Schools keep asking for a small drone that pupils can fly one week and reprogram the next. I'd like us to make an open-source mini quadcopter, flown over Wi-Fi from a phone, at about 5,000 a year. Beginners will fly it indoors and run it into walls at walking pace, and the blades mustn't touch a flat wall when they do. It lives in a classroom tray, so keep it within 170 x 170 mm and 40 mm high, everything included. Ready to fly it should weigh under 50 g, and I want six minutes in the air per charge.

It has to work with what the schools own. Their chargers take single 3.7 V lithium cells with the small two-pole PH plug, 2 mm pitch, and the cells get charged off the craft. Our sensor boards weigh up to 5 g and plug on to two rows of eight 0.5 mm square pins, 2 mm pitch, with the rows 25.4 mm apart. It must fly with one of those on. We also need a socket for the 24-way, 0.5 mm pitch camera ribbon, and micro-USB for loading code.

Things will break. A teacher should be able to change a battery, a propeller or a motor at the desk without a soldering iron. How you build it, what from and with whom is up to you.

---

**Weight comes first**

The brief allows 50 g plus a 5 g sensor board. I aim at 41 g, so 46 g loaded, because small motors run out of torque before that limit. Each rotor then lifts 46 / 4 = 11.5 gf in a hover and needs a reserve for control. The other loads are a wall at walking pace, landings, and the hand that presses propellers on, which turns out to be the largest steady force on the structure.

**One board as circuit and airframe**

The usual layout is a small circuit board in a moulded frame. Nylon has about a tenth of the stiffness of FR4 laminate (2 against 20 GPa), so an arm as stiff as 1.2 mm of FR4 must be 1.2 x ∛10 = 2.6 mm thick. That arm weighs 1.3 times as much, and the circuit board still has to be added. So the board itself is the frame: a 45 mm square centre with four arms, four copper layers, routed in one outline about 99 mm across. It wastes panel area, but saves a frame, its mould and its screws.

The motors sit 59 mm from the centre. Each arm has a tapered slot between two rails 2.1 mm wide. At full throttle, 0.18 N acts 28 mm from the slot's wide end, where the rails' section modulus is 4.15 x 1.2² / 6 = 1.0 mm³. That gives 5 MPa, which is small for FR4. Walls and landings load the arms harder, and those impacts have still to be worked out and tested.

**Propeller size against motor torque**

A brushless motor needs a three-phase driver at each corner. A coreless brushed motor needs one transistor, so I take a 7 x 16 mm one with a 1 mm shaft. Its brushes wear, which makes easy replacement matter more. It gives 0.77 mN m per ampere, has 1.42 ohm and is rated 0.6 mN m.

The propellers sweep 54.6 mm. At equal thrust the ideal power goes with 1/diameter, so 40 mm blades need 37% more and the flight time is lost. Torque goes with diameter for similar blades: a 75 mm propeller would take 0.58 x 75 / 54.6 = 0.80 mN m and call for gears or a bigger motor. At 54.6 mm I estimate 0.52 mN m in an empty hover and 0.58 loaded, directly on the shaft. The rating is reached at 41 x 0.6 / 0.52 = 47 g, so the motor sets the real weight limit.

Two propellers turn each way to cancel torque, hence two mirrored moulds. They are PA6, with blades about 0.6 mm thick over most of their length and 0.2 mm at the trailing edge. Three crush ribs in the bore grip the shaft. The bore and ribs come from one ground core pin, held to +0.06/0, for an estimated 12 to 24 N on and off. Either hand fits every shaft, so the clockwise propellers are white and the others black, and a white bar printed on the board marks the two arms that take white.

**Motors that push in and legs that take the push**

Gluing the can into the arm would rule out desk repairs. Instead an EPDM grommet snaps into a 9 mm hole and its 6.6 mm bore squeezes the 7 mm can. It also keeps some of the rotor vibration from the gyroscope.

Pressing a propeller on puts up to 24 N on the motor. With legs under the centre, the motor would slip down through the grommet or, if it were held there, bend the arm: 24 x 28 / 1.0 = 670 MPa, more than FR4 bears. So a leg stands under each motor, and a ledge in it stops the can's rear 12.3 mm above the floor. The press goes straight to the table. The ledge also sets the motor's height.

The legs are 1.2 mm FR4, routed like the frame. Their prongs pass through plated slots 1.4 mm wide, so laminate 10% over thickness still enters, and are soldered above and below.

**Keeping blades off the wall**

Full rings would be the simplest guard, but only the outer side of each rotor meets a flat wall. The missing 218° of rim, at nearly 6 mm² of section, would add about 3 g over four guards. I use a 142° arc on two spokes. A quarter circle is the least that covers a corner, so about 26° is left each way for a guard turned by hand.

The rim stands 3.8 mm outside the blade tips, and the spokes pass more than 2 mm below the blades. The collar presses on the can with three crush ribs, down to a lip on the can's face. The spokes are swept, mirrored between neighbouring corners. That takes a second mould, though one hand would fit all four cans. At 10,000 a year of each hand, moulded PA6 suits both guards and propellers.

**A battery held by the sensor pins**

The pin rows must pass through the board anyway. At 20 mm long they reach 5.75 mm below it for the sensor board and stop 12 mm above the floor. Above, they hold the battery. A 20 x 31.4 x 7.5 mm, 300 mAh cell lies between the rows on two foam pieces, one on the radio's shield and one on the board under the cell's front. A routed FR4 retainer with pass-through sockets grips the pins and presses the cell down. A strap or glue would also hold it, but the retainer needs only a 5 mm lift before the cell slides out forward. In a nose-first or tail-first crash only friction, under about 4 N of squeeze, keeps it in. That hold isn't proven: it needs crash tests, and a stop at each end if the cell moves.

**Electronics and leads**

A ready-made Wi-Fi module contains processor and radio. Its 6.3 mm antenna overhangs the tail, clear of the frame's copper. The camera socket is at the nose, micro-USB on the right and the battery socket on the left. Two small hooks at the nose and two 2.2 mm holes complete the outline.

Each motor has two AWG 26 leads along the leg and under an arm rail to a plug at the arm's root. The plug is small enough to pass through the grommet, so a motor comes out with its leads. All motors are alike; the board sets their sense. The cell sags late in a flight, so a boost stage supports the logic supply. That needs a bench test.

**Order of assembly**

The board is populated first, then the legs are soldered with the frame on its back, before any rubber is near. Grommets, motors and motor plugs follow. With the craft on its feet, guards and then propellers are pressed on. Foam, cell and retainer come last. To change a motor, pull the propeller while holding the guard down, unplug the leads, push the can up out of the grommet and pull the guard off it.

**Check against the brief**

- Size: met. 148.6 x 148.6 mm as set, 150.0 mm with the guards turned to their worst angles, and 35.3 mm high.
- Mass under 50 g: met on the estimate of 41 g as modelled; to be weighed. With the changes in these lists it is open: full rims and a 0.35 Ah cell in place of the 8.5 g one make 41 + 3 + 8.5 x 0.05 / 0.3 = 45.4 g, and it must still be shown that the cages' bars, stronger motors and a second plug fit in the rest.
- Flying with 5 g: open. The estimated thrust at 3.7 V is enough, with 4 x 15 = 60 gf against 46 g. But the mean hover torque of 0.58 mN m is only 3% under the motor's rating, and the rear motors carry a little more, as the pins sit 5.3 mm behind the centre, so that and the end of the charge are to be tested, with the stronger motors below.
- Six minutes: missed with a sensor board on; without one to be tested, with no slack. Empty, 80% of 0.3 Ah at 2.4 A gives 6.0 minutes. Loaded, the current rises to about 2.8 A and gives 5. The cell must grow to at least 2.8 x 0.1 / 0.8 = 0.35 Ah, and further for all the mass that is added and the thrust that the cages' bars cost.
- Blades off a flat wall: met in geometry, as the guards are set. Blades reach 69.0 mm from the centre lines and the guards 74.3 mm. Each guard is set within 17° of true, inside the 26° allowed; at 41° the front right rim would stop 15° short of straight ahead and reach only 73.1 mm. Nothing but friction keeps a guard from turning further. How far a guard bends or slips at walking pace is to be tested.
- Sensor pins, camera ribbon, micro-USB and Wi-Fi: met in hardware, with two rows of eight 0.5 mm pins at 2 mm pitch, 2 x 12.7 = 25.4 mm apart, a 24-way socket at 0.5 mm, a micro-B socket and the radio module. The flight code, the phone's app, the circuit's files and an open-source licence aren't shown here and must be ready before release. The battery plug fits, but runs above its rating.
- Repairs without soldering: met for battery, propeller and motor, as only plugs, crush ribs, rubber and the retainer's contacts hold them.

Weak spots:

- The PH plug is rated 2 A but carries 2.4 A in a hover and up to 5 A in bursts. The schools' chargers fix that choice for charging only, so the cell must get a second plug for flight, rated for the stronger motors below at full throttle, which will draw more than 5 A.
- A blocked motor on a full cell draws 4.2 / (1.42 + 0.12) = 2.7 A through a 2.5 A plug, with 0.12 ohm in the cell and its plug. So the board measures each motor's current and cuts all four off above 1.6 A: full throttle takes 1.2 A, and a blocked motor on a cell down to 3 V still draws 3 / 1.54 = 1.9 A. A starting motor draws as much for a moment, so the cut-off waits. That delay is to be set by test, and the limit set anew for the stronger motors.
- The battery leads are not clipped, and a slack loop can come under the front left propeller. The board needs a clip that holds them and the idle charging plug down; its place has to be worked out.
- Both hands of propeller fit every shaft. Only their colours and the board's print warn of a wrong one. This stays open: the flight code must stop the motors as soon as the gyroscope shows the craft tipping at take-off.
- The guards leave the blades open above, below and inward, so they don't keep fingers out. Each must become a cage that opens for a propeller change without soldering, with gaps too small for a child's finger and a full rim, which also covers the wall side at any angle. Rims 65.2 mm across leave 59 x √2 - 65.2 = 18 mm between them at the nose, so the retainer must then come right off and the 20 mm cell lift out upward. The rims alone make 46 + 3 = 49 g loaded, so stronger motors are needed, all within 50 g empty. The model below doesn't have the larger cell, the second plug, the clip, the cages or the stronger motors yet, and all of them hold up its release.

design.py (build123d, millimetres) builds the pieces and their assembly, and ends with product, the parts list, where each made piece names the folder of its shop programs. Its other words: bodies: what moves as one, the first standing still; joins: how the copies of a body hold; joints: a tree, each at 0 in the pose drawn; after: joints that move first; holds_by: the pair that keeps a setting, or hand, or load; loose: taken away before the rest moves; cables: drawn only; order: each copy with the way it comes from, and how far; show: about six seconds of the product at work; comes_out: pulls right out; slack: loose by nature, but captive; yearly: how many are made in a year; spec: the ratings, loads, sizes and flows of such a product; turn: leaves its place by turning; drives: what moves each axis; tools: tool points with their payload; balances: it walks, flies, swims or balances; tolerances: datums, sizes and fits that matter, by piece. Part 1 of 2:

FILE: design.py
"""Mini Wi-Fi quadcopter whose circuit board is its airframe. The nose points to +y."""
import math

from build123d import *


# Frame board
BOARD_T = 1.2
BOARD_Z = 18  # underside above the floor
DECK_Z = BOARD_Z + BOARD_T
CENTRE_W = 45
ARM_ANGLES = (45, -45, -135, 135)  # motors 1 to 4
SPIN = (1, -1, 1, -1)  # 1 is anticlockwise, seen from above
MOTOR_R = 59
ARM_ROOT_R, ARM_ROOT_W, ARM_TIP_W = 25, 8.6, 5.4
ARM_BLEND = 1
RING_D = 13.2
RING_BORE = 9
FORK_L, FORK_CHAMFER = 9.7, 1.5
SLOT_ROOT_R, SLOT_ROOT_W, SLOT_TIP_R, SLOT_TIP_W = 31, 3.8, 48.9, 1.9
LEG_SLOT_W = BOARD_T + 0.2  # takes a leg of the thickest laminate; plated, so that solder wicks between its walls and the leg
LEG_SLOT_END, LEG_SLOT_L = 7.3, 2.6  # from the motor's axis; snug over the lands' whole length
LAND_IN, LAND_OUT, LAND_HOLE_AT, LAND_HOLE_D = 6.4, 9.4, (7.2, 1.7), 0.5  # the gold round each leg slot
HOOK_IN, HOOK_STEM, HOOK_OUT, HOOK_H, HOOK_GAP = 5.2, 7.3, 8.9, 3.3, 1.6
HOOK_R = 0.7
MOUNT_HOLES, MOUNT_D = ((12.8, 12.8), (-17.2, -2.4)), 2.2

# Legs
LEG_W, PRONG_IN, PRONG_UP = 20.4, 7.1, 1.2
SHOULDER_IN, KNEE_Z, CROTCH_Z, CROTCH_W, FOOT_R = 5.8, 15.5, 8, 5.4, 2
LEDGE_W = 8.8  # the motor's rear stops on this ledge
RELIEF_D, RELIEF_IN, FOOT_LEAN = 1, 0.3, 60

# Grommets
GROMMET_D, GROMMET_UP, GROMMET_BORE = 12.6, 2.6, 6.6
GROMMET_LIP_D, GROMMET_LIP_H, GROMMET_CROWN_D, GROMMET_LAND = 11, 1.8, 9.2, 0.6
LEAD_IN = 0.3

# Coreless motor 716, z from its front face
CAN_D, CAN_L, CAN_WALL = 7, 16, 0.3
MOTOR_Z = 28.3  # set by the leg's ledge
LEDGE_Z = MOTOR_Z - CAN_L
SHAFT_D, SHAFT_OUT, SHAFT_IN = 1, 4.6, 14.9
TUBE_D, TUBE_OUT, TUBE_L = 2, 0.3, 11.6
BUSH_D, BUSH_L, BUSH_PLAY = 1.5, 1.2, 0.04
MAGNET_D, MAGNET_L, MAGNET_Z = 4.9, 10, -1
CUP_D, CUP_BORE, CUP_L = 6.1, 5.3, 11.6
WASHER_D, WASHER_T, END_PLAY = 1.9, 0.2, 0.02
DISC_Z, DISC_T = -12.8, 0.7
COMMUTATOR_D, COMMUTATOR_L = 1.6, 1.9
END_CAP_L, END_CAP_FLOOR, END_CAP_BORE = 2.7, 0.9, 5.4
BRUSH_D, BRUSH_POST, BRUSH_Z, BRUSH_PITCH = 0.16, 2.1, -14.2, 0.3
MOTOR_LEAD_D, MOTOR_LEAD_PITCH, MOTOR_LEAD_Y = 0.8, 1.8, 1.6  # AWG 26, side by side out of the end cap

# Propellers, z from the hub's underside
PROP_Z = MOTOR_Z + TUBE_OUT + 0.5  # clear of the motor's nose
PROP_ANGLES = (139, 128.5, 49, 46.5)
HUB_D, HUB_H, DOME_D, DOME_H = 4.2, 5.2, 2.6, 1
HUB_SKIRT_D, HUB_SKIRT_H = 3.4, 1.4
PROP_BORE, PROP_DEPTH = SHAFT_D + 0.06, MOTOR_Z + SHAFT_OUT - PROP_Z
PROP_RIB_D, PROP_RIB_GRIP, PROP_RIB_L = 0.4, 0.1, 1.8  # crush ribs, tight on the shaft by the grip across: on and off with 12 to 24 N
PROP_BAND = 0.06  # the bore and the circle of its ribs, both from one ground core pin, may be this much over size
DOME_R, HUB_R, ROOT_BLEND = 0.7, 0.45, 0.25
BLADE_Z, BLADE_CAMBER, BLADE_NOSE = 3.2, 0.05, 0.2  # the last two as shares of the chord
BLADE_T, BLADE_EDGE = 0.6, 0.2  # the least wall and the finest edge that nylon fills
BLADE = [  # radius, width in plan, set back toward the trailing edge, thickness, trailing edge, share of the chord that tapers to it, pitch angle
    (1, 2.7, 0, 1.3, 1, 0.65, 22), (3, 3.7, 0, 1.1, 0.7, 0.55, 25), (5.5, 4.9, 0.1, 0.85, 0.35, 0.4, 27), (8.5, 6, 0.2, 0.7, BLADE_EDGE, 0.35, 26),
    *[(r, width, back, BLADE_T, BLADE_EDGE, 0.3, pitch) for r, width, back, pitch in ((12, 6.9, 0.3, 23), (15.5, 7.2, 0.3, 19), (19, 6.9, 0.3, 16), (22, 6.1, 0.2, 14), (24.3, 4.9, 0.1, 12))],
    (25.9, 3.6, 0, 0.55, BLADE_EDGE, 0.35, 11), (26.9, 2.2, 0, 0.45, BLADE_EDGE, 0.4, 11), (27.3, 1, 0, 0.35, BLADE_EDGE, 0.5, 11)]

# Guards, z from the collar's underside
GUARD_Z = DECK_Z + GROMMET_UP
GUARD_ANGLES = (32.5, -27.5, -150.5, 147.5)  # as each is turned on its can by hand, within 26 degrees of true
COLLAR_D, COLLAR_BORE, DRAFT = 9, CAN_D + 0.2, 1
LIP_Z, LIP_T, LIP_BORE, LIP_DISH = MOTOR_Z - GUARD_Z, 0.6, 5, 0.3  # the lip stops on the can's face
COLLAR_H = LIP_Z + LIP_T + LIP_DISH
RIBS, RIB_D, RIB_GRIP = 3, 0.8, 0.25  # crush ribs, tight on the can by the grip across
RIB_AT = 75  # off the two lines where the spokes' melts meet in the collar
RIM_R, RIM_T, RIM_Z, RIM_H, RIM_LAND = 31.1, 1.5, 7.7, 3.2, 0.7
RIM_KEEL, RIM_KEEL_IN = 1.4, 0.5
RIM_FROM, RIM_TO = -72, 70
BUMPER_AT, BUMPER_T, BUMPER_SPAN = -8, 0.7, (14.5, 11.5)  # half angles at its foot and its face
CREST_H, CREST_SPAN = 2.2, (10, 6)
SPOKE_ANGLES, SPOKE_BEND_R = (-46, 46), 56
SPOKE_Z, SPOKE_RISE, SPOKE_LAND, KEEL_LEAN = 2.9, 0.17, 0.5, 0.4
SPOKE = [  # radius, greatest width, width on top, shift toward the hollow side, height above and depth below the widest line
    (3.9, 4, 3, 0.5, 1.2, 0.9), (5.5, 3.2, 2.1, 0.25, 1.2, 1), (8, 2.7, 1.6, 0.05, 1.3, 1.1), (13, 2.4, 1.3, 0, 1.3, 1.1), (19, 2.2, 1.2, 0, 1.3, 1.1), (24, 2, 1.2, 0, 1.2, 1),
    (27, 2, 1.2, 0, 1.1, 1), (28.8, 2.1, 1.4, 0, 1.1, 0.9), (30.2, 3, 2, 0, 1.1, 0.8), (31.7, 5.6, 4, 0, 1.1, 0.7)]
KNUCKLE_R, KNUCKLE_SPAN, KNUCKLE_H, KNUCKLE_TOP = 29.4, 3.6, 1.1, 0.8

# Radio module ESP32-S2-WROVER
MODULE_W, MODULE_L, MODULE_T, MODULE_H = 18, 31, 0.8, 3.3
MODULE_Y = -13.3
MODULE_PITCH, MODULE_SIDE_PADS, MODULE_END_PADS, MODULE_FIRST_PAD, CASTELLATION_D = 1.5, 16, 10, 0.9, 0.6
ANTENNA_LANDS = [(-6.7, -5.7, 2.1, 0.9), (-6.7, -8.6, 2.1, 0.9), (-5.1, -7.2, 0.9, 0.9)]  # x, y, width and length: tinned, for a coaxial socket that is not fitted
ANTENNA_DOTS, ANTENNA_DOT_D, TIN_T = ((-6.4, -9.6), (-4.1, -9.6), (-4.1, -7.2), (-3.6, -7.7), (-4.1, -8.2)), 0.5, 0.1
SHIELD_W, SHIELD_L, SHIELD_Y, SHIELD_T, SHIELD_NOTCH = 16, 23.4, 2.7, 0.2, (5.7, 4.5)

# Cell, pin rows and retainer
CELL_W, CELL_L, CELL_Y = 20, 31.4, 0.6  # size 752030, with its protection strip
CELL_T = 7.5
CELL_R, CELL_HEAD_L, CELL_HEAD_DROP, TAPE_L, TAPE_T = 1.3, 5.4, 1.6, 1.2, 0.1
SEAM_T, SEAM_H, SEAM_Z = 0.4, 4, 1.5  # the pouch's side seams, folded up
PAD, PAD_Y, REST, REST_Y, PAD_R = (16, 16, 1), -6.9, (11, 5, 5), 13.7, 1  # foam on the radio's shield, and on the board under the cell's head
PAD_SQUEEZE = 0.15  # by the retainer, with about 4 N on both foams
CELL_Z = DECK_Z + MODULE_H + PAD[2] - PAD_SQUEEZE
RETAINER_Z = CELL_Z + CELL_T
RETAINER_W, RETAINER_L, RETAINER_R, WINDOW_W, WINDOW_L, WINDOW_R = 30.6, 23.4, 4, 17, 19.6, 1
ROW_X, ROW_Y, PIN_PITCH, PINS = 12.7, -5.3, 2, 8
PIN_W, PIN_PROUD, PIN_HOLE, RETAINER_HOLE = 0.5, 0.2, 0.8, 1
PIN_L = 20  # enough under the frame for a sensor board's socket, and 12 clear of the floor
PIN_TOP = RETAINER_Z + BOARD_T + PIN_PROUD
STRIP_W = 2
SOCKET_W, SOCKET_H, SOCKET_GRIP = 2.4, 4.3, 0.02

# Battery socket and plug, JST PH
PH_X, PH_Y = -22, 9  # the mouth
PH_W, PH_L, PH_H, PH_WING, PH_PITCH, PH_AXIS_Z, PH_TAIL = 7.9, 6, 5.5, 1.6, 2, 2.7, 2.8
PH_NOSE, PH_FLANGE, PH_KEY, PH_PLAY = (5.2, 4.6, 3.4), (1.65, 5.8, 4.5), (0.9, 0.55), 0.1
PH_WINDOW, PH_WINDOW_X, PH_WINDOW_PITCH, PH_WING_T = (2.8, 0.9, 1.5), 3.2, 3.8, 0.7
PH_NOTCH, PH_GROOVE = (0.6, 0.7, 2), (0.4, 0.3)  # at the mouth's upper corners, and from each window to the back
PLUG_AT, PLUG_ANGLE = (-32.2, 26.3), -82
CELL_LEAD_D = 1.4

# USB micro-B socket
USB_X, USB_Y = 22.7, 8.8  # the mouth
USB_MOUTH, USB_WALL, USB_L, USB_DEPTH, USB_PITCH = (6.9, 1.85), 0.3, 5.2, 3.6, 0.65
USB_TONGUE, USB_WINDOW, USB_WINDOW_X, USB_WINDOW_PITCH = (2.7, 5, 0.6), (1.3, 0.7), -2.1, 4.8
USB_WINDOW_HEAD, USB_REAR_CUT, USB_FLARE = (0.4, 1.1), (0.6, 4.4), (0.7, 0.9)
USB_LEGS, USB_LEG_HOLE = ((-2.8, 3.6), (-6.3, 3.6)), 0.9

# Camera ribbon socket, 24 ways at 0.5
FPC_Y = 17.2  # its back
FPC_W, FPC_L, FPC_H, FPC_WAYS, FPC_PITCH = 16.6, 4.6, 2, 24, 0.5
FPC_BACK, LATCH_W, LATCH_L, LATCH_T = 2.6, 14.2, 3.2, 0.9
LATCH_COMB_L, LATCH_GROOVE = 1.4, 0.15

# Side-push buttons: boot and reset
BUTTON_X, BUTTON_YS = -21.1, (1.8, -6.1)
BUTTON, PLUNGER, BUTTON_TRAVEL = (2.2, 3.6, 1.4), (1.8, 1.5, 0.8), 0.2
PLUNGER_OUT, BUTTON_TAB, BUTTON_TAB_PITCH = 1, (0.6, 4.8, 0.2), 1.15

# Motor sockets and plugs, Molex PicoBlade, under the arm roots
PICO_R, PICO_PITCH = 24.7, 1.25
PICO_SOCKET, PICO_NOSE, PICO_FLANGE, PICO_PLAY = (3.7, 4.25, 4.7), (2.4, 3, 3.2), (3.2, 4.25, 0.9), 0.04

UP = (Align.CENTER, Align.CENTER, Align.MIN)
DOWN = (Align.CENTER, Align.CENTER, Align.MAX)
AHEAD = (Align.MIN, Align.CENTER, Align.CENTER)
BEHIND = (Align.MAX, Align.CENTER, Align.CENTER)


def polar(r, angle, z=0):
    return Vector(r * math.cos(math.radians(angle)), r * math.sin(math.radians(angle)), z)


def radial(angle):
    """The upright plane through the axis: x is the radius, y the height."""
    return Plane((0, 0, 0), x_dir=polar(1, angle), z_dir=polar(1, angle - 90))


def pin_places():
    return [(side * ROW_X, ROW_Y + (k - (PINS - 1) / 2) * PIN_PITCH) for side in (-1, 1) for k in range(PINS)]


def usb_leg_places():
    return [(x, side * y) for x, y in USB_LEGS for side in (-1, 1)]


# ---------------------------------------------------------------- boards
def arm_sketch():
    """One arm along +x: tapered beam, motor ring and forked tip."""
    ring_in, tip, half = MOTOR_R - RING_BORE / 2, MOTOR_R + FORK_L, ARM_TIP_W / 2
    side = [(ARM_ROOT_R, ARM_ROOT_W / 2), (ring_in, half), (tip - FORK_CHAMFER, half), (tip, half - FORK_CHAMFER)]
    with BuildSketch() as arm:
        Polygon(*[(x, -y) for x, y in side], *side[::-1], align=None)
        with Locations((MOTOR_R, 0)):
            Circle(RING_D / 2)
        fillet([v for v in arm.vertices() if abs(math.hypot(v.X - MOTOR_R, v.Y) - RING_D / 2) < 0.01 and abs(v.Y) > 1], ARM_BLEND)
    return arm.sketch


def arm_openings():
    """The tapered slot and the grommet's hole."""
    root, tip = SLOT_ROOT_W / 2, SLOT_TIP_W / 2
    with BuildSketch() as openings:
        with BuildLine():
            side = Line((SLOT_ROOT_R, root), (SLOT_TIP_R, tip))
            mirror(side, Plane.XZ)
            ThreePointArc((SLOT_TIP_R, tip), (SLOT_TIP_R + tip, 0), (SLOT_TIP_R, -tip))
            ThreePointArc((SLOT_ROOT_R, root), (SLOT_ROOT_R - root, 0), (SLOT_ROOT_R, -root))
        make_face()
        with Locations((MOTOR_R, 0)):
            Circle(RING_BORE / 2)
    return openings.sketch


def hook_sketch():
    """The right one of the two hooks at the nose."""
    edge = CENTRE_W / 2
    with BuildSketch() as hook:
        Polygon((HOOK_IN - 2, edge - 1), (HOOK_OUT + 1, edge - 1), (HOOK_OUT + 1, edge), (HOOK_STEM, edge), (HOOK_STEM, edge + HOOK_GAP), (HOOK_OUT, edge + HOOK_GAP),
                (HOOK_OUT, edge + HOOK_H), (HOOK_IN, edge + HOOK_H), (HOOK_IN, edge), (HOOK_IN - 2, edge), align=None)
        fillet([v for v in hook.vertices() if HOOK_IN - 0.1 < v.X < HOOK_STEM + 0.1], HOOK_R)
    return hook.sketch


def frame_outline():
    arm, openings, hook = arm_sketch(), arm_openings(), hook_sketch()
    with BuildSketch() as outline:
        Rectangle(CENTRE_W, CENTRE_W)
        with PolarLocations(0, len(ARM_ANGLES), ARM_ANGLES[0]):
            add(arm)
        fillet([v for v in outline.vertices() if abs(max(abs(v.X), abs(v.Y)) - CENTRE_W / 2) < 0.01], ARM_BLEND)
        with PolarLocations(0, len(ARM_ANGLES), ARM_ANGLES[0]):
            add(openings, mode=Mode.SUBTRACT)
        add(hook)
        mirror(hook, Plane.YZ)
    return outline.sketch


def make_frame_board():
    outline = frame_outline()
    with BuildPart() as board:
        extrude(outline, BOARD_T, dir=(0, 0, 1))
        with BuildSketch():  # the legs' plated slots
            with PolarLocations(MOTOR_R, len(ARM_ANGLES), ARM_ANGLES[0]), PolarLocations(LEG_SLOT_END + LEG_SLOT_L / 2, 2):
                SlotCenterToCenter(LEG_SLOT_L, LEG_SLOT_W)
        extrude(amount=BOARD_T, mode=Mode.SUBTRACT)
        with PolarLocations(MOTOR_R, len(ARM_ANGLES), ARM_ANGLES[0]), GridLocations(2 * LAND_HOLE_AT[0], 0, 2, 1), Locations((0, -LAND_HOLE_AT[1])):
            Hole(LAND_HOLE_D / 2)
        with Locations(*MOUNT_HOLES):
            Hole(MOUNT_D / 2)
        with Locations(*pin_places()):
            Hole(PIN_HOLE / 2)
        with Locations((USB_X, USB_Y)), Locations(*usb_leg_places()):
            Hole(USB_LEG_HOLE / 2)
    return board.part


def leg_outline():
    """A fork round the motor: y is the height above the floor."""
    top = DECK_Z + PRONG_UP
    toe = (FOOT_R * math.sin(math.radians(FOOT_LEAN)), FOOT_R * (1 - math.cos(math.radians(FOOT_LEAN))))
    with BuildSketch() as outline:
        with BuildLine():
            half = Polyline(toe, (LEG_W / 2, KNEE_Z), (LEG_W / 2, top), (PRONG_IN, top), (PRONG_IN, BOARD_Z), (SHOULDER_IN, BOARD_Z), (SHOULDER_IN, KNEE_Z),
                            (LEDGE_W / 2, LEDGE_Z), (CROTCH_W / 2, LEDGE_Z), (CROTCH_W / 2, CROTCH_Z), (0, CROTCH_Z))
            mirror(half, Plane.YZ)
            ThreePointArc(toe, (0, 0), (-toe[0], toe[1]))
        make_face()
        fillet([v for v in outline.vertices() if abs(v.X) > 1 and min(abs(v.Y - KNEE_Z), abs(v.Y - CROTCH_Z)) < 0.01], FOOT_R)
        fillet([v for v in outline.vertices() if abs(abs(v.X) - LEDGE_W / 2) < 0.01 and abs(v.Y - LEDGE_Z) < 0.01], RELIEF_D)
        chamfer(outline.vertices().group_by(Axis.Y)[-1], LEAD_IN)
        with GridLocations(2 * (PRONG_IN - RELIEF_IN), 0, 2, 1), Locations((0, BOARD_Z + RELIEF_IN)):  # router relief
            Circle(RELIEF_D / 2, mode=Mode.SUBTRACT)
    return outline.sketch


def make_leg():
    outline = leg_outline()
    with BuildPart() as leg:
        extrude(outline, BOARD_T, dir=(0, 0, 1))
    return leg.part


def retainer_outline():
    with BuildSketch() as outline:
        RectangleRounded(RETAINER_W, RETAINER_L, RETAINER_R)
        RectangleRounded(WINDOW_W, WINDOW_L, WINDOW_R, mode=Mode.SUBTRACT)
    return outline.sketch


def make_retainer():
    outline = retainer_outline()
    with BuildPart() as retainer:
        extrude(outline, BOARD_T, dir=(0, 0, 1))
        with GridLocations(2 * ROW_X, PIN_PITCH, 2, PINS):
            Hole(RETAINER_HOLE / 2)
    return retainer.part


# ---------------------------------------------------------------- self-adhesive foam
def foam_pad(width, length, thickness):
    with BuildPart() as pad:
        with BuildSketch():
            RectangleRounded(width, length, PAD_R)
        extrude(amount=thickness)
    return pad.part


def make_cell_pad():
    """Keeps the pouch off the shield's edges and heat, and grips it."""
    return foam_pad(*PAD)


def make_cell_rest():
    """Carries the half of the cell that overhangs the radio module."""
    return foam_pad(*REST)


# ---------------------------------------------------------------- mouldings
def make_grommet():
    """z = 0 is the board's underside. The bore is squeezed by the motor's can."""
    bore, groove, top = GROMMET_BORE / 2, RING_BORE / 2, BOARD_T + GROMMET_UP
    with BuildPart() as grommet:
        with BuildSketch(Plane.XZ):
            with BuildLine():
                Polyline((GROMMET_CROWN_D / 2, top), (bore + LEAD_IN, top), (bore, top - LEAD_IN), (bore, -GROMMET_LIP_H), (groove - 0.1, -GROMMET_LIP_H), (GROMMET_LIP_D / 2, -GROMMET_LAND),
                         (GROMMET_LIP_D / 2, 0), (groove, 0), (groove, BOARD_T), (GROMMET_D / 2, BOARD_T), (GROMMET_D / 2, BOARD_T + GROMMET_LAND))
                TangentArc((GROMMET_D / 2, BOARD_T + GROMMET_LAND), (GROMMET_CROWN_D / 2, top), tangent=(0, 1))
            make_face()
        revolve(axis=Axis.Z)
    return grommet.part


def crush_rib(d, length):
    """A round rib for a bore's wall, tapered at the end that the shaft meets first."""
    with BuildPart() as rib:
        with BuildSketch(Plane.XZ):
            Polygon((0, 0), (d / 10, 0), (d / 2, 1.5 * d), (d / 2, length), (0, length), align=None)
        revolve(axis=Axis.Z)
    return rib.part


def camber_point(row, u):
    """A point of a blade's mean line: u runs from -1 at the trailing edge to 1 at the leading edge."""
    r, width, back, *_, pitch = row
    return Vector(r, u * width / 2 - back, BLADE_Z + u * width / 2 * math.tan(math.radians(pitch)) + BLADE_CAMBER * width * (0.5 - u * u))


def blade_section(row):
    """A thin cambered plate with an elliptic nose, which runs out to its trailing edge."""
    _, width, _, thickness, edge, taper, _ = row
    count, upper, lower = 12, [], []
    for k in range(1, count + 1):
        s = k / count * math.sin(math.pi / 2 * k / count)  # the share of the chord, from the nose
        u = 1 - s * (2 - 0.8 * edge / width)
        middle, aft = camber_point(row, u), (camber_point(row, u - 0.01) - camber_point(row, u + 0.01)).normalized()
        nose, tail = max(0, 1 - s / BLADE_NOSE), max(0, 1 - (1 - s) / taper)
        half = aft.cross(Vector(1, 0, 0)) * (thickness * math.sqrt(1 - nose ** 2) - (thickness - edge) * tail ** 2) / 2
        upper.append(middle + half), lower.append(middle - half)
    skin = Edge.make_spline([*upper[::-1], camber_point(row, 1), *lower], parameters=list(range(2 * count + 1)))
    return Face(Wire([skin, Edge.make_tangent_arc(lower[-1], skin % 1, upper[-1])]))


def make_propeller_b():
    """Turns anticlockwise, seen from above: for motors 1 and 3."""
    sections, rib = [blade_section(row) for row in BLADE], crush_rib(PROP_RIB_D, PROP_RIB_L)
    with BuildPart() as blade:
        loft(sections)
    with BuildPart() as propeller:
        with BuildSketch(Plane.YZ) as profile:
            Polygon((0, 0), (HUB_SKIRT_D / 2, 0), (HUB_D / 2, HUB_SKIRT_H), (HUB_D / 2, HUB_H), (DOME_D / 2, HUB_H), (DOME_D / 2 - 0.1, HUB_H + DOME_H), (0, HUB_H + DOME_H), align=None)
            fillet(profile.vertices().group_by(Axis.Y)[-1].sort_by(Axis.X)[-1], DOME_R)
            fillet(profile.vertices().filter_by_position(Axis.Y, HUB_H - 0.01, HUB_H + 0.01).sort_by(Axis.X)[0], ROOT_BLEND)
            fillet(profile.vertices().group_by(Axis.X)[-1].sort_by(Axis.Y)[-1], HUB_R)
        revolve(axis=Axis.Z)
        with PolarLocations(0, 2):
            add(blade.part)
        fillet([e for e in propeller.edges().filter_by(GeomType.BSPLINE) if all(abs(math.hypot((e @ t).X, (e @ t).Y) - HUB_D / 2) < 0.01 for t in (0, 0.5, 1))], ROOT_BLEND)
        Cylinder(PROP_BORE / 2, PROP_DEPTH, align=UP, mode=Mode.SUBTRACT)  # stops on the shaft's end
        Cone(PROP_BORE / 2 + LEAD_IN, PROP_BORE / 2, LEAD_IN, align=UP, mode=Mode.SUBTRACT)
        with Locations((0, 0, PROP_DEPTH - PROP_RIB_L)), PolarLocations((SHAFT_D - PROP_RIB_GRIP + PROP_RIB_D) / 2, RIBS):
            add(rib)
    return propeller.part


def make_propeller_a():
    """Turns clockwise: for motors 2 and 4."""
    other = make_propeller_b()
    with BuildPart() as propeller:
        mirror(other, Plane.XZ)
    return propeller.part


def spoke_floor(r):
    return SPOKE_Z + SPOKE_RISE * (r - COLLAR_D / 2)


def spoke_sweep(r):
    """Degrees by which the spoke's arc has left its starting line at radius r."""
    return math.degrees(math.asin(r / (2 * SPOKE_BEND_R)))


def spoke_section(r, width, above, shift, height, keel):
    angle, z = spoke_sweep(r) - spoke_sweep(RIM_R), spoke_floor(r)
    half = [(width / 2 - KEEL_LEAN * keel, z - keel), (width / 2, z), (width / 2, z + SPOKE_LAND), (above / 2, z + height)]
    corners = [polar(r, angle, h) + polar(y + shift, angle + 90) for y, h in half + [(-y, h) for y, h in half[::-1]]]
    return Face(Wire.make_polygon(corners))


def rim_section(angle, bulge=0, rise=0):
    """Flat inside, rounded outside."""
    lean, top, widest = 0.1 + 0.15 * rise, RIM_Z + RIM_H + rise, (RIM_R + RIM_T + bulge, RIM_Z + RIM_H / 2)
    foot, crown = (RIM_R + RIM_KEEL_IN + RIM_LAND + bulge, RIM_Z - RIM_KEEL), (RIM_R + lean + RIM_LAND + bulge * (rise == 0), top)
    with BuildSketch(radial(angle)) as section:
        with BuildLine():
            Polyline(foot, (RIM_R + RIM_KEEL_IN, RIM_Z - RIM_KEEL), (RIM_R, RIM_Z), (RIM_R + lean, top), crown)
            TangentArc(widest, crown, tangent=(0, 1))
            TangentArc(widest, foot, tangent=(0, -1))
        make_face()
    return section.sketch.face()


def make_guard_a():
    """Spokes swept anticlockwise."""
    steps = [(BUMPER_SPAN[0], 0, 0), (BUMPER_SPAN[1], BUMPER_T, 0), (CREST_SPAN[0], BUMPER_T, 0), (CREST_SPAN[1], BUMPER_T, CREST_H)]
    stations = [(RIM_FROM, 0, 0), *[(BUMPER_AT - a, *s) for a, *s in steps], *[(BUMPER_AT + a, *s) for a, *s in steps[::-1]], (RIM_TO, 0, 0)]
    rim_faces, spoke_faces = [rim_section(*s) for s in stations], [spoke_section(*row) for row in SPOKE]
    waist, slope, back, bore = spoke_floor(COLLAR_D / 2) + SPOKE_LAND / 2, math.tan(math.radians(DRAFT)), RIM_R + KNUCKLE_TOP / 2, COLLAR_BORE / 2
    with BuildPart() as spoke:
        loft(spoke_faces)
        with BuildSketch(radial(-KNUCKLE_SPAN / 2)):  # the knuckle that climbs to the rim
            Polygon((KNUCKLE_R, spoke_floor(KNUCKLE_R) + 0.2), (back, RIM_Z + 0.2), (back, RIM_Z + RIM_H - 0.2), (back - KNUCKLE_TOP, RIM_Z + RIM_H - 0.4),
                    (KNUCKLE_R, spoke_floor(KNUCKLE_R) + KNUCKLE_H), align=None)
        revolve(axis=Axis.Z, revolution_arc=KNUCKLE_SPAN)
    rib = crush_rib(RIB_D, LIP_Z - LEAD_IN)
    with BuildPart() as guard:
        for a, b, start, end in zip(stations, stations[1:], rim_faces, rim_faces[1:]):
            if a[1:] == b[1:]:
                revolve(start, Axis.Z, b[0] - a[0])
            else:
                loft([start, end], ruled=True)
        with Locations(*[Rot(0, 0, angle) for angle in SPOKE_ANGLES]):
            add(spoke.part)
        with BuildSketch(Plane.XZ) as collar:
            Polygon((bore + LEAD_IN, 0), (COLLAR_D / 2 - slope * waist, 0), (COLLAR_D / 2, waist), (COLLAR_D / 2 - slope * (COLLAR_H - waist), COLLAR_H), (bore - LIP_DISH, COLLAR_H),
                    (bore - 2 * LIP_DISH, LIP_Z + LIP_T), (LIP_BORE / 2, LIP_Z + LIP_T), (LIP_BORE / 2, LIP_Z), (bore, LIP_Z), (bore, LEAD_IN), align=None)
            fillet(collar.vertices().group_by(Axis.Y)[-1].sort_by(Axis.X)[-1], 0.25)
        revolve(axis=Axis.Z)
        with Locations((0, 0, LEAD_IN)), PolarLocations((CAN_D - RIB_GRIP + RIB_D) / 2, RIBS, RIB_AT):
            add(rib)
    return guard.part


def make_guard_b():
    """Spokes swept clockwise."""
    other = make_guard_a()
    with BuildPart() as guard:
        mirror(other, Plane.XZ)
    return guard.part


# ---------------------------------------------------------------- the bought motor
def sleeve(outside, bore, top, length):
    with BuildPart() as part:
        with BuildSketch(Plane.XY.offset(top)):
            Circle(outside / 2)
            Circle(bore / 2, mode=Mode.SUBTRACT)
        extrude(amount=-length)
    return part.part


def make_motor_can():
    with BuildPart() as can:
        Cylinder(CAN_D / 2, CAN_L, align=DOWN)
        fillet(can.edges().sort_by(Axis.Z)[-1], 0.5)
        with Locations((0, 0, -2 * CAN_WALL)):
            Cylinder(CAN_D / 2 - CAN_WALL, CAN_L, align=DOWN, mode=Mode.SUBTRACT)
        Hole(TUBE_D / 2)
    return can.part


def make_motor_tube():
    return sleeve(TUBE_D, BUSH_D, TUBE_OUT, TUBE_OUT + TUBE_L)


def make_motor_magnet():
    return sleeve(MAGNET_D, TUBE_D, MAGNET_Z, MAGNET_L)


def make_motor_bush():
    return sleeve(BUSH_D, SHAFT_D + BUSH_PLAY, 0, BUSH_L)


def make_motor_washer():
    return sleeve(WASHER_D, SHAFT_D, -TUBE_L - END_PLAY, WASHER_T)


def make_motor_winding():
    return sleeve(CUP_D, CUP_BORE, DISC_Z + CUP_L, CUP_L)


def make_motor_shaft():
    with BuildPart() as shaft:
        with Locations((0, 0, SHAFT_OUT)):
            Cylinder(SHAFT_D / 2, SHAFT_OUT + SHAFT_IN, align=DOWN)
        chamfer(shaft.edges().filter_by(GeomType.CIRCLE), 0.1)
    return shaft.part


def make_motor_commutator():
    """The disc that carries the winding, with five segments behind it."""
    with BuildPart() as hub:
        with Locations((0, 0, DISC_Z)):
            Cylinder(CUP_BORE / 2, DISC_T, align=UP)
            Cylinder(WASHER_D / 2, -TUBE_L - END_PLAY - WASHER_T - DISC_Z, align=UP)
            Cylinder(COMMUTATOR_D / 2, COMMUTATOR_L, align=DOWN)
            with PolarLocations(COMMUTATOR_D / 2, 5):
                Box(0.2, 0.1, COMMUTATOR_L, align=DOWN, mode=Mode.SUBTRACT)
        Cylinder(SHAFT_D / 2, CAN_L, align=DOWN, mode=Mode.SUBTRACT)
    return hub.part


def brush_posts():
    return [(side * BRUSH_POST, -side * (COMMUTATOR_D + BRUSH_D) / 2) for side in (1, -1)]


def make_motor_end_cap():
    with BuildPart() as cap:
        with Locations((0, 0, -CAN_L)):
            Cylinder(CAN_D / 2 - CAN_WALL, END_CAP_L, align=UP)
            with Locations((0, 0, END_CAP_FLOOR)):
                Cylinder(END_CAP_BORE / 2, END_CAP_L, align=UP, mode=Mode.SUBTRACT)
            with Locations(*brush_posts()):
                Box(0.6, 0.6, END_CAP_L - 0.2, align=UP)
            with Locations((0, MOTOR_LEAD_Y)), GridLocations(MOTOR_LEAD_PITCH, 0, 2, 1):
                Cylinder(MOTOR_LEAD_D / 2, END_CAP_FLOOR, align=UP, mode=Mode.SUBTRACT)
    return cap.part


def make_motor_brush():
    """Twin wires that reach from a post past the commutator."""
    x, y = brush_posts()[0]
    with BuildPart() as brush:
        with BuildSketch(Plane.YZ.offset(x - 0.3)):
            with Locations((y, BRUSH_Z), (y, BRUSH_Z + BRUSH_PITCH)):
                Circle(BRUSH_D / 2)
        extrude(amount=-x - 0.3)
        with Locations((x - 0.3, y, BRUSH_Z + BRUSH_PITCH / 2)):
            Box(0.3, 2 * BRUSH_D, 2 * BRUSH_PITCH, align=BEHIND)
    return brush.part


def make_motor_socket():
    """Hangs from z = 0, its mouth downward, with a keyway on one side."""
    with BuildPart() as socket:
        Box(*PICO_SOCKET, align=DOWN)
        Box(2.2, 7.2, 0.8, align=DOWN)
        with Locations((0, 0, -PICO_SOCKET[2])):
            Box(PICO_NOSE[0] + PICO_PLAY, PICO_NOSE[1] + PICO_PLAY, PICO_NOSE[2] + 0.1, align=UP, mode=Mode.SUBTRACT)
            with Locations((PICO_NOSE[0] / 2, 0)):
                Box(0.8, 1.1, PICO_NOSE[2], align=UP, mode=Mode.SUBTRACT)
        with GridLocations(0, PICO_PITCH, 1, 2):
            Cylinder(0.16, PICO_SOCKET[2] - 1, align=DOWN)
    return socket.part


def make_motor_plug():
    """z = 0 is its shoulder."""
    with BuildPart() as plug:
        Box(*PICO_NOSE, align=UP)
        chamfer(plug.edges().group_by(Axis.Z)[-1], LEAD_IN)
        Box(*PICO_FLANGE, align=DOWN)
        with Locations((PICO_NOSE[0] / 2, 0)):
            Box(0.7, 1, PICO_NOSE[2] - 0.5, align=UP)
        with Locations((0, 0, 0.5)), GridLocations(0, PICO_PITCH, 1, 2):
            Cylinder(0.15, PICO_NOSE[2], align=UP, mode=Mode.SUBTRACT)
    return plug.part


# ---------------------------------------------------------------- bought parts on the board
def make_radio_module():
    """The module's own board; its last 6.3 mm are the antenna."""
    with BuildPart() as module:
        with BuildSketch():
            Rectangle(MODULE_W, MODULE_L)
            with Locations((0, MODULE_L / 2 - MODULE_FIRST_PAD - (MODULE_SIDE_PADS - 1) * MODULE_PITCH / 2)), GridLocations(MODULE_W, MODULE_PITCH, 2, MODULE_SIDE_PADS):
                Circle(CASTELLATION_D / 2, mode=Mode.SUBTRACT)
            with Locations((0, MODULE_L / 2)), GridLocations(MODULE_PITCH, 0, MODULE_END_PADS, 1):
                Circle(CASTELLATION_D / 2, mode=Mode.SUBTRACT)
        extrude(amount=MODULE_T)
        with BuildSketch(Plane.XY.offset(MODULE_T)):  # in the shield's notch
            for x, y, *size in ANTENNA_LANDS:
                with Locations((x, y)):
                    Rectangle(*size)
            with Locations(*ANTENNA_DOTS):
                Circle(ANTENNA_DOT_D / 2)
        extrude(amount=TIN_T)
    return module.part


def make_radio_shield():
    with BuildSketch() as plan:
        Rectangle(SHIELD_W, SHIELD_L)
        with Locations((-SHIELD_W / 2, -SHIELD_L / 2)):
            Rectangle(*SHIELD_NOTCH, align=Align.MIN, mode=Mode.SUBTRACT)
        fillet(plan.vertices(), 0.5)
    room = offset(plan.sketch, -SHIELD_T)
    with BuildPart() as shield:
        extrude(plan.sketch, MODULE_H - MODULE_T)
        fillet(shield.edges().group_by(Axis.Z)[-1], 0.3)
        extrude(room, MODULE_H - MODULE_T - SHIELD_T, mode=Mode.SUBTRACT)
    return shield.part


def make_header_strip():
    with BuildPart() as strip:
        with BuildSketch():
            with GridLocations(0, PIN_PITCH, 1, PINS):
                RegularPolygon(STRIP_W / 2, 8, major_radius=False, rotation=22.5)
                Rectangle(PIN_W, PIN_W, mode=Mode.SUBTRACT)
        extrude(amount=STRIP_W)
    return strip.part


def make_header_pin():
    with BuildPart() as pin:
        Box(PIN_W, PIN_W, PIN_L, align=DOWN)
        chamfer(pin.edges().filter_by(Axis.Z, reverse=True), 0.12)
    return pin.part


def make_retainer_socket():
    """Pass-through socket: its spring contacts grip the pins."""
    with BuildPart() as socket:
        Box(SOCKET_W, PINS * PIN_PITCH + 0.5, SOCKET_H, align=DOWN)
        with GridLocations(0, PIN_PITCH, 1, PINS):
            Box(PIN_W - SOCKET_GRIP, PIN_W - SOCKET_GRIP, SOCKET_H, align=DOWN, mode=Mode.SUBTRACT)
        with Locations((0, 0, -SOCKET_H)), GridLocations(0, PIN_PITCH, 1, PINS):
            Cone(0.7, 0.2, 0.5, align=UP, mode=Mode.SUBTRACT)
    return socket.part


def make_battery_socket():
    """JST PH housing: the mouth is at x = 0."""
    length, width, height = PH_NOSE
    with BuildPart() as socket:
        with Locations((0, 0, PH_H / 2)):
            Box(PH_L, PH_W, PH_H, align=AHEAD)
        with BuildSketch(Plane.XZ.offset(-PH_W / 2), Plane.XZ.offset(PH_W / 2 - PH_WING_T)):
            Polygon((PH_L, 0), (PH_L + PH_WING, 0), (PH_L + PH_WING, PH_H / 2), (PH_L, PH_H - 0.8), align=None)
        extrude(amount=PH_WING_T)
        with Locations((0, 0, PH_AXIS_Z)):
            Box(length + PH_PLAY, width + PH_PLAY, height + PH_PLAY, align=AHEAD, mode=Mode.SUBTRACT)
            with Locations((0, 0, height / 2)):
                Box(length, PH_KEY[0] + PH_PLAY, 2 * PH_KEY[1] + PH_PLAY, align=AHEAD, mode=Mode.SUBTRACT)
            with GridLocations(0, PH_PITCH, 1, 2):
                Box(PH_L, PIN_W, PIN_W, align=AHEAD, mode=Mode.SUBTRACT)
        with Locations((PH_WINDOW_X, 0, PH_H)), GridLocations(0, PH_WINDOW_PITCH, 1, 2):  # latch windows
            Box(*PH_WINDOW, align=DOWN, mode=Mode.SUBTRACT)
            Box(PH_L - PH_WINDOW_X, *PH_GROOVE, align=(Align.MIN, Align.CENTER, Align.MAX), mode=Mode.SUBTRACT)
        with Locations((PH_NOTCH[0] / 2, 0, PH_H)), GridLocations(0, PH_W - PH_NOTCH[1], 1, 2):
            Box(*PH_NOTCH, align=DOWN, mode=Mode.SUBTRACT)
    return socket.part


def make_battery_contact():
    high, low, back = PH_AXIS_Z + PIN_W / 2, PH_AXIS_Z - PIN_W / 2, PH_L + 0.6
    with BuildPart() as contact:
        with BuildSketch(Plane.XZ):
            Polygon((2, low), (back, low), (back, 0), (PH_L + PH_TAIL, 0), (PH_L + PH_TAIL, PIN_W), (back + PIN_W, PIN_W), (back + PIN_W, high), (2, high), align=None)
        extrude(amount=PIN_W / 2, both=True)
    return contact.part


def make_battery_plug():
    """JST PHR-2, pointing along +x from its shoulder."""
    with BuildPart() as plug:
        Box(*PH_NOSE, align=AHEAD)
        chamfer(plug.edges().group_by(Axis.X)[-1], LEAD_IN)
        Box(*PH_FLANGE, align=BEHIND)
        with Locations((0, 0, PH_NOSE[2] / 2)):
            Box(PH_NOSE[0] - 0.6, PH_KEY[0], 2 * PH_KEY[1], align=AHEAD)
        with Locations((1, 0)), GridLocations(0, PH_PITCH, 1, 2):
            Box(PH_NOSE[0], PIN_W - SOCKET_GRIP, PIN_W - SOCKET_GRIP, align=AHEAD, mode=Mode.SUBTRACT)
    return plug.part


def usb_section(grow):
    w, h = USB_MOUTH[0] / 2 + grow, USB_MOUTH[1] + USB_WALL + grow
    low = USB_WALL - grow
    return [(-w + 0.8, low), (w - 0.8, low), (w, low + 0.8), (w, h), (-w, h), (-w, low + 0.8)]


def make_usb_socket():
    """USB micro-B: the mouth is at x = 0, and four legs go through the board."""
    height = USB_MOUTH[1] + 2 * USB_WALL
    with BuildPart() as socket:
        with BuildSketch(Plane.YZ) as shell:
            Polygon(*usb_section(USB_WALL), align=None)
            fillet(shell.vertices(), 0.4)
        extrude(amount=-USB_L)
        with Locations((-USB_L + 0.6, 0, 0)), GridLocations(0, 2 * USB_LEGS[1][1] - 0.3, 1, 2):  # rear ears
            Box(2, 0.6, height - 0.5, align=(Align.MAX, Align.CENTER, Align.MIN))
        with Locations((0, 0, 1.3)), Locations(*usb_leg_places()):
            Box(0.6, 0.25, 1.3 + BOARD_T, align=DOWN)
        with Locations((-0.5, 0, height - 0.1)):  # lead-in lip
            Box(0.7, 6.2, USB_WALL, align=(Align.MIN, Align.CENTER, Align.MIN))
        with Locations((-0.5, 0, height - 0.9)), GridLocations(0, USB_MOUTH[0] + 2 * USB_WALL + 0.1, 1, 2):  # side flares
            Box(USB_FLARE[0], USB_WALL, USB_FLARE[1], align=AHEAD)
        with Locations((-USB_L, 0, 0)), GridLocations(0, USB_PITCH, 1, 5):
            Box(2.4, 0.25, 0.2, align=UP)
        with BuildSketch(Plane.YZ):
            Polygon(*usb_section(0), align=None)
        extrude(amount=-USB_DEPTH, mode=Mode.SUBTRACT)
        with Locations((-USB_DEPTH, 0, height - 0.9)):  # tongue
            Box(*USB_TONGUE, align=AHEAD)
        with Locations((USB_WINDOW_X, 0, height)), GridLocations(0, USB_WINDOW_PITCH, 1, 2):  # latch windows
            Box(*USB_WINDOW, USB_WALL, align=DOWN, mode=Mode.SUBTRACT)
            with Locations(((USB_WINDOW[0] - USB_WINDOW_HEAD[0]) / 2, 0)):
                Box(*USB_WINDOW_HEAD, USB_WALL, align=DOWN, mode=Mode.SUBTRACT)
        with Locations((-USB_L, 0, height)), GridLocations(0, USB_REAR_CUT[1] - USB_REAR_CUT[0], 1, 2):  # slits beside the shell's rear flap
            Box(2 * USB_REAR_CUT[0], USB_REAR_CUT[0], 2 * USB_WALL, align=DOWN, mode=Mode.SUBTRACT)
    return socket.part


def make_camera_socket():
    """y = 0 is its back; the ribbon enters from +y under the latch."""
    back = (Align.CENTER, Align.MIN, Align.MIN)
    with BuildPart() as socket:
        Box(FPC_W, FPC_L, FPC_H, align=back)
        with Locations((0, FPC_BACK, FPC_H - LATCH_T)):
            Box(LATCH_W + 0.8, FPC_L, LATCH_T, align=back, mode=Mode.SUBTRACT)
        with Locations((0, FPC_BACK - 1, FPC_H - LATCH_T - 0.3)):
            Box((FPC_WAYS + 1) * FPC_PITCH + 0.1, FPC_L, 0.3, align=back, mode=Mode.SUBTRACT)
        with Locations((0, FPC_BACK, FPC_H - 0.3)), GridLocations(FPC_PITCH, 0, FPC_WAYS, 1):  # the contacts' upper fingers
            Box(0.22, 1.3, 0.3, align=back)
        with Locations((0, -0.6)), GridLocations(FPC_PITCH, 0, FPC_WAYS, 1):
            Box(0.2, 0.6, 0.2, align=back)
    return socket.part


def make_camera_latch():
    back = (Align.CENTER, Align.MIN, Align.MIN)
    with BuildPart() as latch:
        with Locations((0, FPC_BACK, FPC_H - LATCH_T)):
            Box(LATCH_W, LATCH_L, LATCH_T, align=back)
            Box(LATCH_W + 0.8, 0.9, LATCH_T, align=back)
        chamfer(latch.edges().filter_by(Axis.Z).group_by(Axis.Y)[-1], 0.5)
        with Locations((0, FPC_BACK, FPC_H - 0.3)):
            Box((FPC_WAYS + 1) * FPC_PITCH, LATCH_COMB_L, 0.3, align=back, mode=Mode.SUBTRACT)
        with Locations(*[(0, FPC_BACK + y, FPC_H) for y in (LATCH_COMB_L / 2, LATCH_COMB_L)]):  # round the hinge blocks
            Box(FPC_W, LATCH_GROOVE, LATCH_GROOVE, align=DOWN, mode=Mode.SUBTRACT)
    return latch.part


def make_button():
    length, width, height = BUTTON
    with BuildPart() as button:
        Box(*BUTTON, align=UP)
        chamfer(button.edges().filter_by(Axis.Z), 0.2)
        with GridLocations(BUTTON_TAB_PITCH, 0, 2, 1):
            Box(*BUTTON_TAB, align=UP)
        with Locations((-length / 2, 0, height / 2)):
            Box(PLUNGER[0] - PLUNGER_OUT + BUTTON_TRAVEL, PLUNGER[1] + 0.06, PLUNGER[2] + 0.06, align=AHEAD, mode=Mode.SUBTRACT)
        with Locations((0.3, 0, height)):
            Box(0.7, 1.6, 0.2, align=DOWN, mode=Mode.SUBTRACT)
    return button.part


def make_button_plunger():
    with BuildPart() as plunger:
        with Locations((-BUTTON[0] / 2 - PLUNGER_OUT, 0, BUTTON[2] / 2)):
            Box(*PLUNGER, align=AHEAD)
        fillet(plunger.edges().filter_by(Axis.Z).group_by(Axis.X)[0], 0.2)
    return plunger.part


def make_cell():
    """Foil pouch; the lower head at +y holds the protection strip and the leads' tabs."""
    with BuildPart() as cell:
        with BuildSketch(Plane.YZ):
            rear, front = -CELL_L / 2 + TAPE_T, CELL_L / 2
            Polygon((rear, 0), (front, 0), (front, CELL_T - CELL_HEAD_DROP), (front - CELL_HEAD_L, CELL_T), (rear, CELL_T), align=None)
        extrude(amount=CELL_W / 2, both=True)
        fillet([e for e in cell.edges() if not (abs(e.center().X) < 0.01 and abs(e.center().Y - (front - CELL_HEAD_L)) < 0.01)], CELL_R)
        with BuildSketch(Plane.XZ):
            with Locations((0, SEAM_Z + SEAM_H / 2)), GridLocations(CELL_W, 0, 2, 1):
                SlotOverall(SEAM_H, 2 * SEAM_T, rotation=90)
        extrude(amount=CELL_L / 2 - CELL_R - 0.2, both=True)
    return cell.part


def make_cell_tape():
    """Polyimide tape over the pouch's rear fold."""
    with BuildPart() as tape:
        with BuildSketch(Plane.YZ):
            with Locations((0, CELL_T / 2)):
                RectangleRounded(CELL_L, CELL_T, CELL_R)
                with Locations((TAPE_T, 0)):
                    RectangleRounded(CELL_L, CELL_T, CELL_R, mode=Mode.SUBTRACT)
            with Locations((-CELL_L / 2, 0)):
                Rectangle(TAPE_L, CELL_T, align=Align.MIN, mode=Mode.INTERSECT)
        extrude(amount=CELL_W / 2 - CELL_R, both=True)
    return tape.part

# ---------------------------------------------------------------- places
MOTORS = [Pos(polar(MOTOR_R, a, MOTOR_Z)) * Rot(0, 0, a) for a in ARM_ANGLES]
ROTORS = [Pos(polar(MOTOR_R, a, PROP_Z)) * Rot(0, 0, b) for a, b in zip(ARM_ANGLES, PROP_ANGLES)]
GUARDS = [Pos(polar(MOTOR_R, a, GUARD_Z)) * Rot(0, 0, b) for a, b in zip(ARM_ANGLES, GUARD_ANGLES)]
RINGS = [Rot(0, 0, a) * Pos(MOTOR_R, 0, BOARD_Z) for a in ARM_ANGLES]
ROOTS = [Rot(0, 0, a) * Pos(PICO_R, 0, BOARD_Z) for a in ARM_ANGLES]
PLUG = Pos(*PLUG_AT, DECK_Z + PH_AXIS_Z) * Rot(0, 0, PLUG_ANGLE)
PLUG_PUSH = PH_NOSE[0] + 1  # the hand swings the plug round on its leads until it faces the socket, then pushes it home
PLUG_SWING = Vector(PH_X - PLUG_PUSH, PH_Y, DECK_Z + PH_AXIS_Z) - PLUG.position
PLUG_PIVOT = PLUG.position + PLUG_SWING / 2 + Vector(0, 0, 1).cross(PLUG_SWING) / (2 * math.tan(math.radians(-PLUG_ANGLE / 2)))

if __name__ == "__main__":
    leg, grommet, propeller_a, propeller_b, guard_a, guard_b = make_leg(), make_grommet(), make_propeller_a(), make_propeller_b(), make_guard_a(), make_guard_b()
    can, tube, magnet, bush, end_cap, brush = make_motor_can(), make_motor_tube(), make_motor_magnet(), make_motor_bush(), make_motor_end_cap(), make_motor_brush()
    shaft, winding, commutator, washer = make_motor_shaft(), make_motor_winding(), make_motor_commutator(), make_motor_washer()
    motor_socket, motor_plug, strip, pin, retainer_socket = make_motor_socket(), make_motor_plug(), make_header_strip(), make_header_pin(), make_retainer_socket()
    contact, button, plunger = make_battery_contact(), make_button(), make_button_plunger()
    assembly = Compound(children=[
        Pos(0, 0, BOARD_Z) * make_frame_board(),  # Frame board-1
        *[at * Pos(0, BOARD_T / 2, -BOARD_Z) * Rot(90, 0, 0) * leg for at in RINGS],  # Leg
        *[at * grommet for at in RINGS],  # Grommet
        *[at * can for at in MOTORS],  # Motor can
        *[at * tube for at in MOTORS],  # Motor tube
        *[at * magnet for at in MOTORS],  # Motor magnet
        *[at * Pos(0, 0, z) * bush for at in MOTORS for z in (TUBE_OUT, BUSH_L - TUBE_L)],  # Motor bush
        *[at * end_cap for at in MOTORS],  # Motor end cap
        *[at * Rot(0, 0, a) * brush for at in MOTORS for a in (0, 180)],  # Motor brush
        *[at * shaft for at in MOTORS],  # Motor shaft
        *[at * winding for at in MOTORS],  # Motor winding
        *[at * commutator for at in MOTORS],  # Motor commutator
        *[at * washer for at in MOTORS],  # Motor washer
        *[at * motor_socket for at in ROOTS],  # Motor socket
        *[at * Pos(0, 0, -PICO_SOCKET[2]) * motor_plug for at in ROOTS],  # Motor plug
        *[at * guard_b for at in GUARDS[0::2]],  # Guard B
        *[at * guard_a for at in GUARDS[1::2]],  # Guard A
        *[at * propeller_b for at in ROTORS[0::2]],  # Propeller B
        *[at * propeller_a for at in ROTORS[1::2]],  # Propeller A
        Pos(0, MODULE_Y, DECK_Z) * make_radio_module(),  # Radio module-1
        Pos(0, MODULE_Y + SHIELD_Y, DECK_Z + MODULE_T) * make_radio_shield(),  # Radio shield-1
        *[Pos(x, ROW_Y, DECK_Z) * strip for x in (-ROW_X, ROW_X)],  # Header strip
        *[Pos(x, y, PIN_TOP) * pin for x, y in pin_places()],  # Header pin
        Pos(PH_X, PH_Y, DECK_Z) * make_battery_socket(),  # Battery socket-1
        *[Pos(PH_X, PH_Y + side * PH_PITCH / 2, DECK_Z) * contact for side in (1, -1)],  # Battery contact
        Pos(USB_X, USB_Y, DECK_Z) * make_usb_socket(),  # USB socket-1
        Pos(0, FPC_Y, DECK_Z) * make_camera_socket(),  # Camera socket-1
        Pos(0, FPC_Y, DECK_Z) * make_camera_latch(),  # Camera latch-1
        *[Pos(BUTTON_X, y, DECK_Z) * button for y in BUTTON_YS],  # Button
        *[Pos(BUTTON_X, y, DECK_Z) * plunger for y in BUTTON_YS],  # Button plunger
        Pos(0, PAD_Y, DECK_Z + MODULE_H) * make_cell_pad(),  # Cell pad-1
        Pos(0, REST_Y, DECK_Z) * make_cell_rest(),  # Cell rest-1
        Pos(0, CELL_Y, CELL_Z) * make_cell(),  # Cell-1
        Pos(0, CELL_Y, CELL_Z) * make_cell_tape(),  # Cell tape-1
        PLUG * make_battery_plug(),  # Battery plug-1
        Pos(0, ROW_Y, RETAINER_Z) * make_retainer(),  # Retainer-1
        *[Pos(x, ROW_Y, RETAINER_Z) * retainer_socket for x in (-ROW_X, ROW_X)],  # Retainer socket
    ])

MOTOR = "coreless brushed motor 716, 3.7 V 1.4 A, 45000 rpm, straight brushes for either sense, clockwise with plus on red"
MODULE = "Wi-Fi module ESP32-S2-WROVER 3.3 V"
HEADER = f"pin header 1 x 8, pitch 2 mm, pins {PIN_L} long"
PH_SOCKET = "battery socket JST S2B-PH-SM4-TB, 2 A"
FPC_SOCKET = "FPC socket 24 ways, pitch 0.5 mm"
SWITCH = "side-push tactile switch 12 V 50 mA"
CELL = "LiPo cell 752030, 3.7 V 300 mAh 25C, with 8 A protection circuit"
CORNERS = (1, 2, 3, 4)
PROPELLERS = ("Propeller B-1", "Propeller A-1", "Propeller B-2", "Propeller A-2")
GUARD_COPIES = ("Guard B-1", "Guard A-1", "Guard B-2", "Guard A-2")


def rotor_parts(n):
    return [f"Motor {part}-{n}" for part in ("shaft", "winding", "commutator", "washer")]


def stator_parts(n):
    return [f"Motor {part}-{n}" for part in ("can", "tube", "magnet", "end cap")] + [f"Motor {part}-{2 * n - k}" for part in ("bush", "brush") for k in (1, 0)]


def header_parts(n):
    return [f"Header strip-{n}", *[f"Header pin-{(n - 1) * PINS + k + 1}" for k in range(PINS)]]


def way(body, at, point, heading):
    return [body, list((at * Pos(point)).position), list((Rot(at.orientation) * Pos(heading)).position.normalized())]


def motor_lead(n, colour, side):
    """From the end cap along the leg's left face, under the left rail and up into the plug: blue to cavity 1, red to cavity 2."""
    x, bend, apart = MOTOR_R + side * MOTOR_LEAD_PITCH / 2, 3.2 + side * 0.5, side * (MOTOR_LEAD_D / 2 + 0.05)
    under, plug = BOARD_Z - MOTOR_LEAD_D / 2 - 0.1, BOARD_Z - PICO_SOCKET[2] - PICO_FLANGE[2]
    path = [((x, MOTOR_LEAD_Y, LEDGE_Z), (0, 0, -1)), ((x - bend, MOTOR_LEAD_Y + 0.25 + apart, LEDGE_Z - bend), (-1, 0, 0)), ((44, 2.2 + apart, under), (-1, 0.05, 0)),
            ((PICO_R + 9.5, 2.7 + apart, under), (-1, 0.05, 0)), ((PICO_R + 5.6, 2.4 + apart, plug), (0, -0.15, -1)),
            ((PICO_R + 2.8, 1.2 + 1.2 * apart, plug - 2.9), (-1, -0.6, 0)), ((PICO_R, side * PICO_PITCH / 2, plug), (0, 0, 1))]
    return {"d": MOTOR_LEAD_D, "finish": colour + " plastic", "through": [way("frame", Rot(0, 0, ARM_ANGLES[n - 1]), *p) for p in path]}


def cell_lead(colour, side, path):
    """From the cell's front left corner in an arch over the arm to the plug."""
    return {"d": CELL_LEAD_D, "finish": colour + " plastic",
            "through": [way("battery", Pos(), *path[0]), *[way("plug", Pos(), *p) for p in path[1:]], way("plug", PLUG, (-PH_FLANGE[0], side * PH_PITCH / 2, 0), (1, 0, 0))]}


product = {
    "name": "Mini open-source quadcopter",
    "yearly": 5000,
    "pieces": {
        # The three laminate pieces wear black solder mask; the frame's white print has a bar on arms 2 and 4, for the white propellers
        "Frame board": {"folder": "frame_board", "material": "FR4", "finish": "black plastic"},
        "Leg": {"folder": "leg", "material": "FR4", "finish": "black plastic"},
        "Retainer": {"folder": "retainer", "material": "FR4", "finish": "black plastic"},
        "Cell pad": {"folder": "cell_pad", "material": "foam", "finish": "black rubber"},
        "Cell rest": {"folder": "cell_rest", "material": "foam", "finish": "black rubber"},
        "Grommet": {"folder": "grommet", "material": "rubber EPDM", "finish": "black rubber"},
        "Propeller A": {"folder": "propeller_a", "material": "PA6", "finish": "white plastic"},
        "Propeller B": {"folder": "propeller_b", "material": "PA6", "finish": "black plastic"},
        "Guard A": {"folder": "guard_a", "material": "PA6", "finish": "#26262a plastic"},
        "Guard B": {"folder": "guard_b", "material": "PA6", "finish": "#26262a plastic"},
        "Motor can": {"bought": MOTOR, "finish": "nickel", "material": "steel DC01", "grams": 0.9},
        "Motor tube": {"bought": MOTOR, "finish": "steel", "material": "stainless steel 304", "grams": 0.13},
        "Motor magnet": {"bought": MOTOR, "finish": "nickel", "material": "neodymium", "grams": 1.18},
        "Motor bush": {"bought": MOTOR, "finish": "brass", "material": "sintered bronze", "grams": 0.01},
        "Motor end cap": {"bought": MOTOR, "finish": "black plastic", "material": "PBT-GF30", "grams": 0.08},
        "Motor brush": {"bought": MOTOR, "finish": "brass", "material": "phosphor bronze", "grams": 0.001},
        "Motor shaft": {"bought": MOTOR, "finish": "steel", "material": "stainless steel 420", "grams": 0.12},
        "Motor winding": {"bought": MOTOR, "finish": "copper", "material": "copper", "grams": 0.5},
        "Motor commutator": {"bought": MOTOR, "finish": "brass", "material": "PBT-GF30", "grams": 0.04},
        "Motor washer": {"bought": MOTOR, "finish": "white plastic", "material": "PTFE", "grams": 0.001},
        "Motor socket": {"bought": "socket Molex PicoBlade 53398-0271, 2.5 A on AWG 26", "finish": "#eee6d2 plastic", "material": "PA6", "grams": 0.12},
        "Motor plug": {"bought": "plug Molex PicoBlade 51021-0200, 2.5 A on AWG 26", "finish": "white plastic", "material": "PA6", "grams": 0.05},
        "Radio module": {"bought": MODULE, "finish": "#1c1c20 plastic", "material": "FR4", "grams": 1.5},
        "Radio shield": {"bought": MODULE, "finish": "nickel", "material": "nickel silver", "grams": 0.9},
        "Header strip": {"bought": HEADER, "finish": "black plastic", "material": "PA6", "grams": 0.07},
        "Header pin": {"bought": HEADER, "finish": "brass", "material": "brass C260", "grams": 0.05},
        "Retainer socket": {"bought": "pass-through socket 1 x 8, pitch 2 mm", "finish": "black plastic", "material": "PA6", "grams": 0.25},
        "Battery socket": {"bought": PH_SOCKET, "finish": "#e6d5b8 plastic", "material": "PA6", "grams": 0.25},
        "Battery contact": {"bought": PH_SOCKET, "finish": "steel", "material": "brass C260", "grams": 0.02},
        "USB socket": {"bought": "USB micro-B socket", "finish": "steel", "material": "stainless steel 304", "grams": 0.25},
        "Camera socket": {"bought": FPC_SOCKET, "finish": "#e8e2d6 plastic", "material": "PBT-GF30", "grams": 0.25},
        "Camera latch": {"bought": FPC_SOCKET, "finish": "#38363a plastic", "material": "PBT-GF30", "grams": 0.06},
        "Button": {"bought": SWITCH, "finish": "steel", "material": "stainless steel 304", "grams": 0.03},
        "Button plunger": {"bought": SWITCH, "finish": "#38363a plastic", "material": "PA6", "grams": 0.003},
        "Cell": {"bought": CELL, "finish": "aluminium", "material": "foil pouch", "grams": 8.5},
        "Cell tape": {"bought": CELL, "finish": "#e0b820 plastic", "material": "polyimide", "grams": 0.02},
        "Battery plug": {"bought": "battery plug JST PHR-2", "finish": "white plastic", "material": "PA6", "grams": 0.12},
    },
    # The circle of the crush ribs takes the bore's band, and is gauged with pins as well.
    "tolerances": {name: {"features": [{"at": [0, 0, PROP_DEPTH / 3], "d": PROP_BORE, "size": [0, PROP_BAND]}]} for name in ("Propeller A", "Propeller B")},
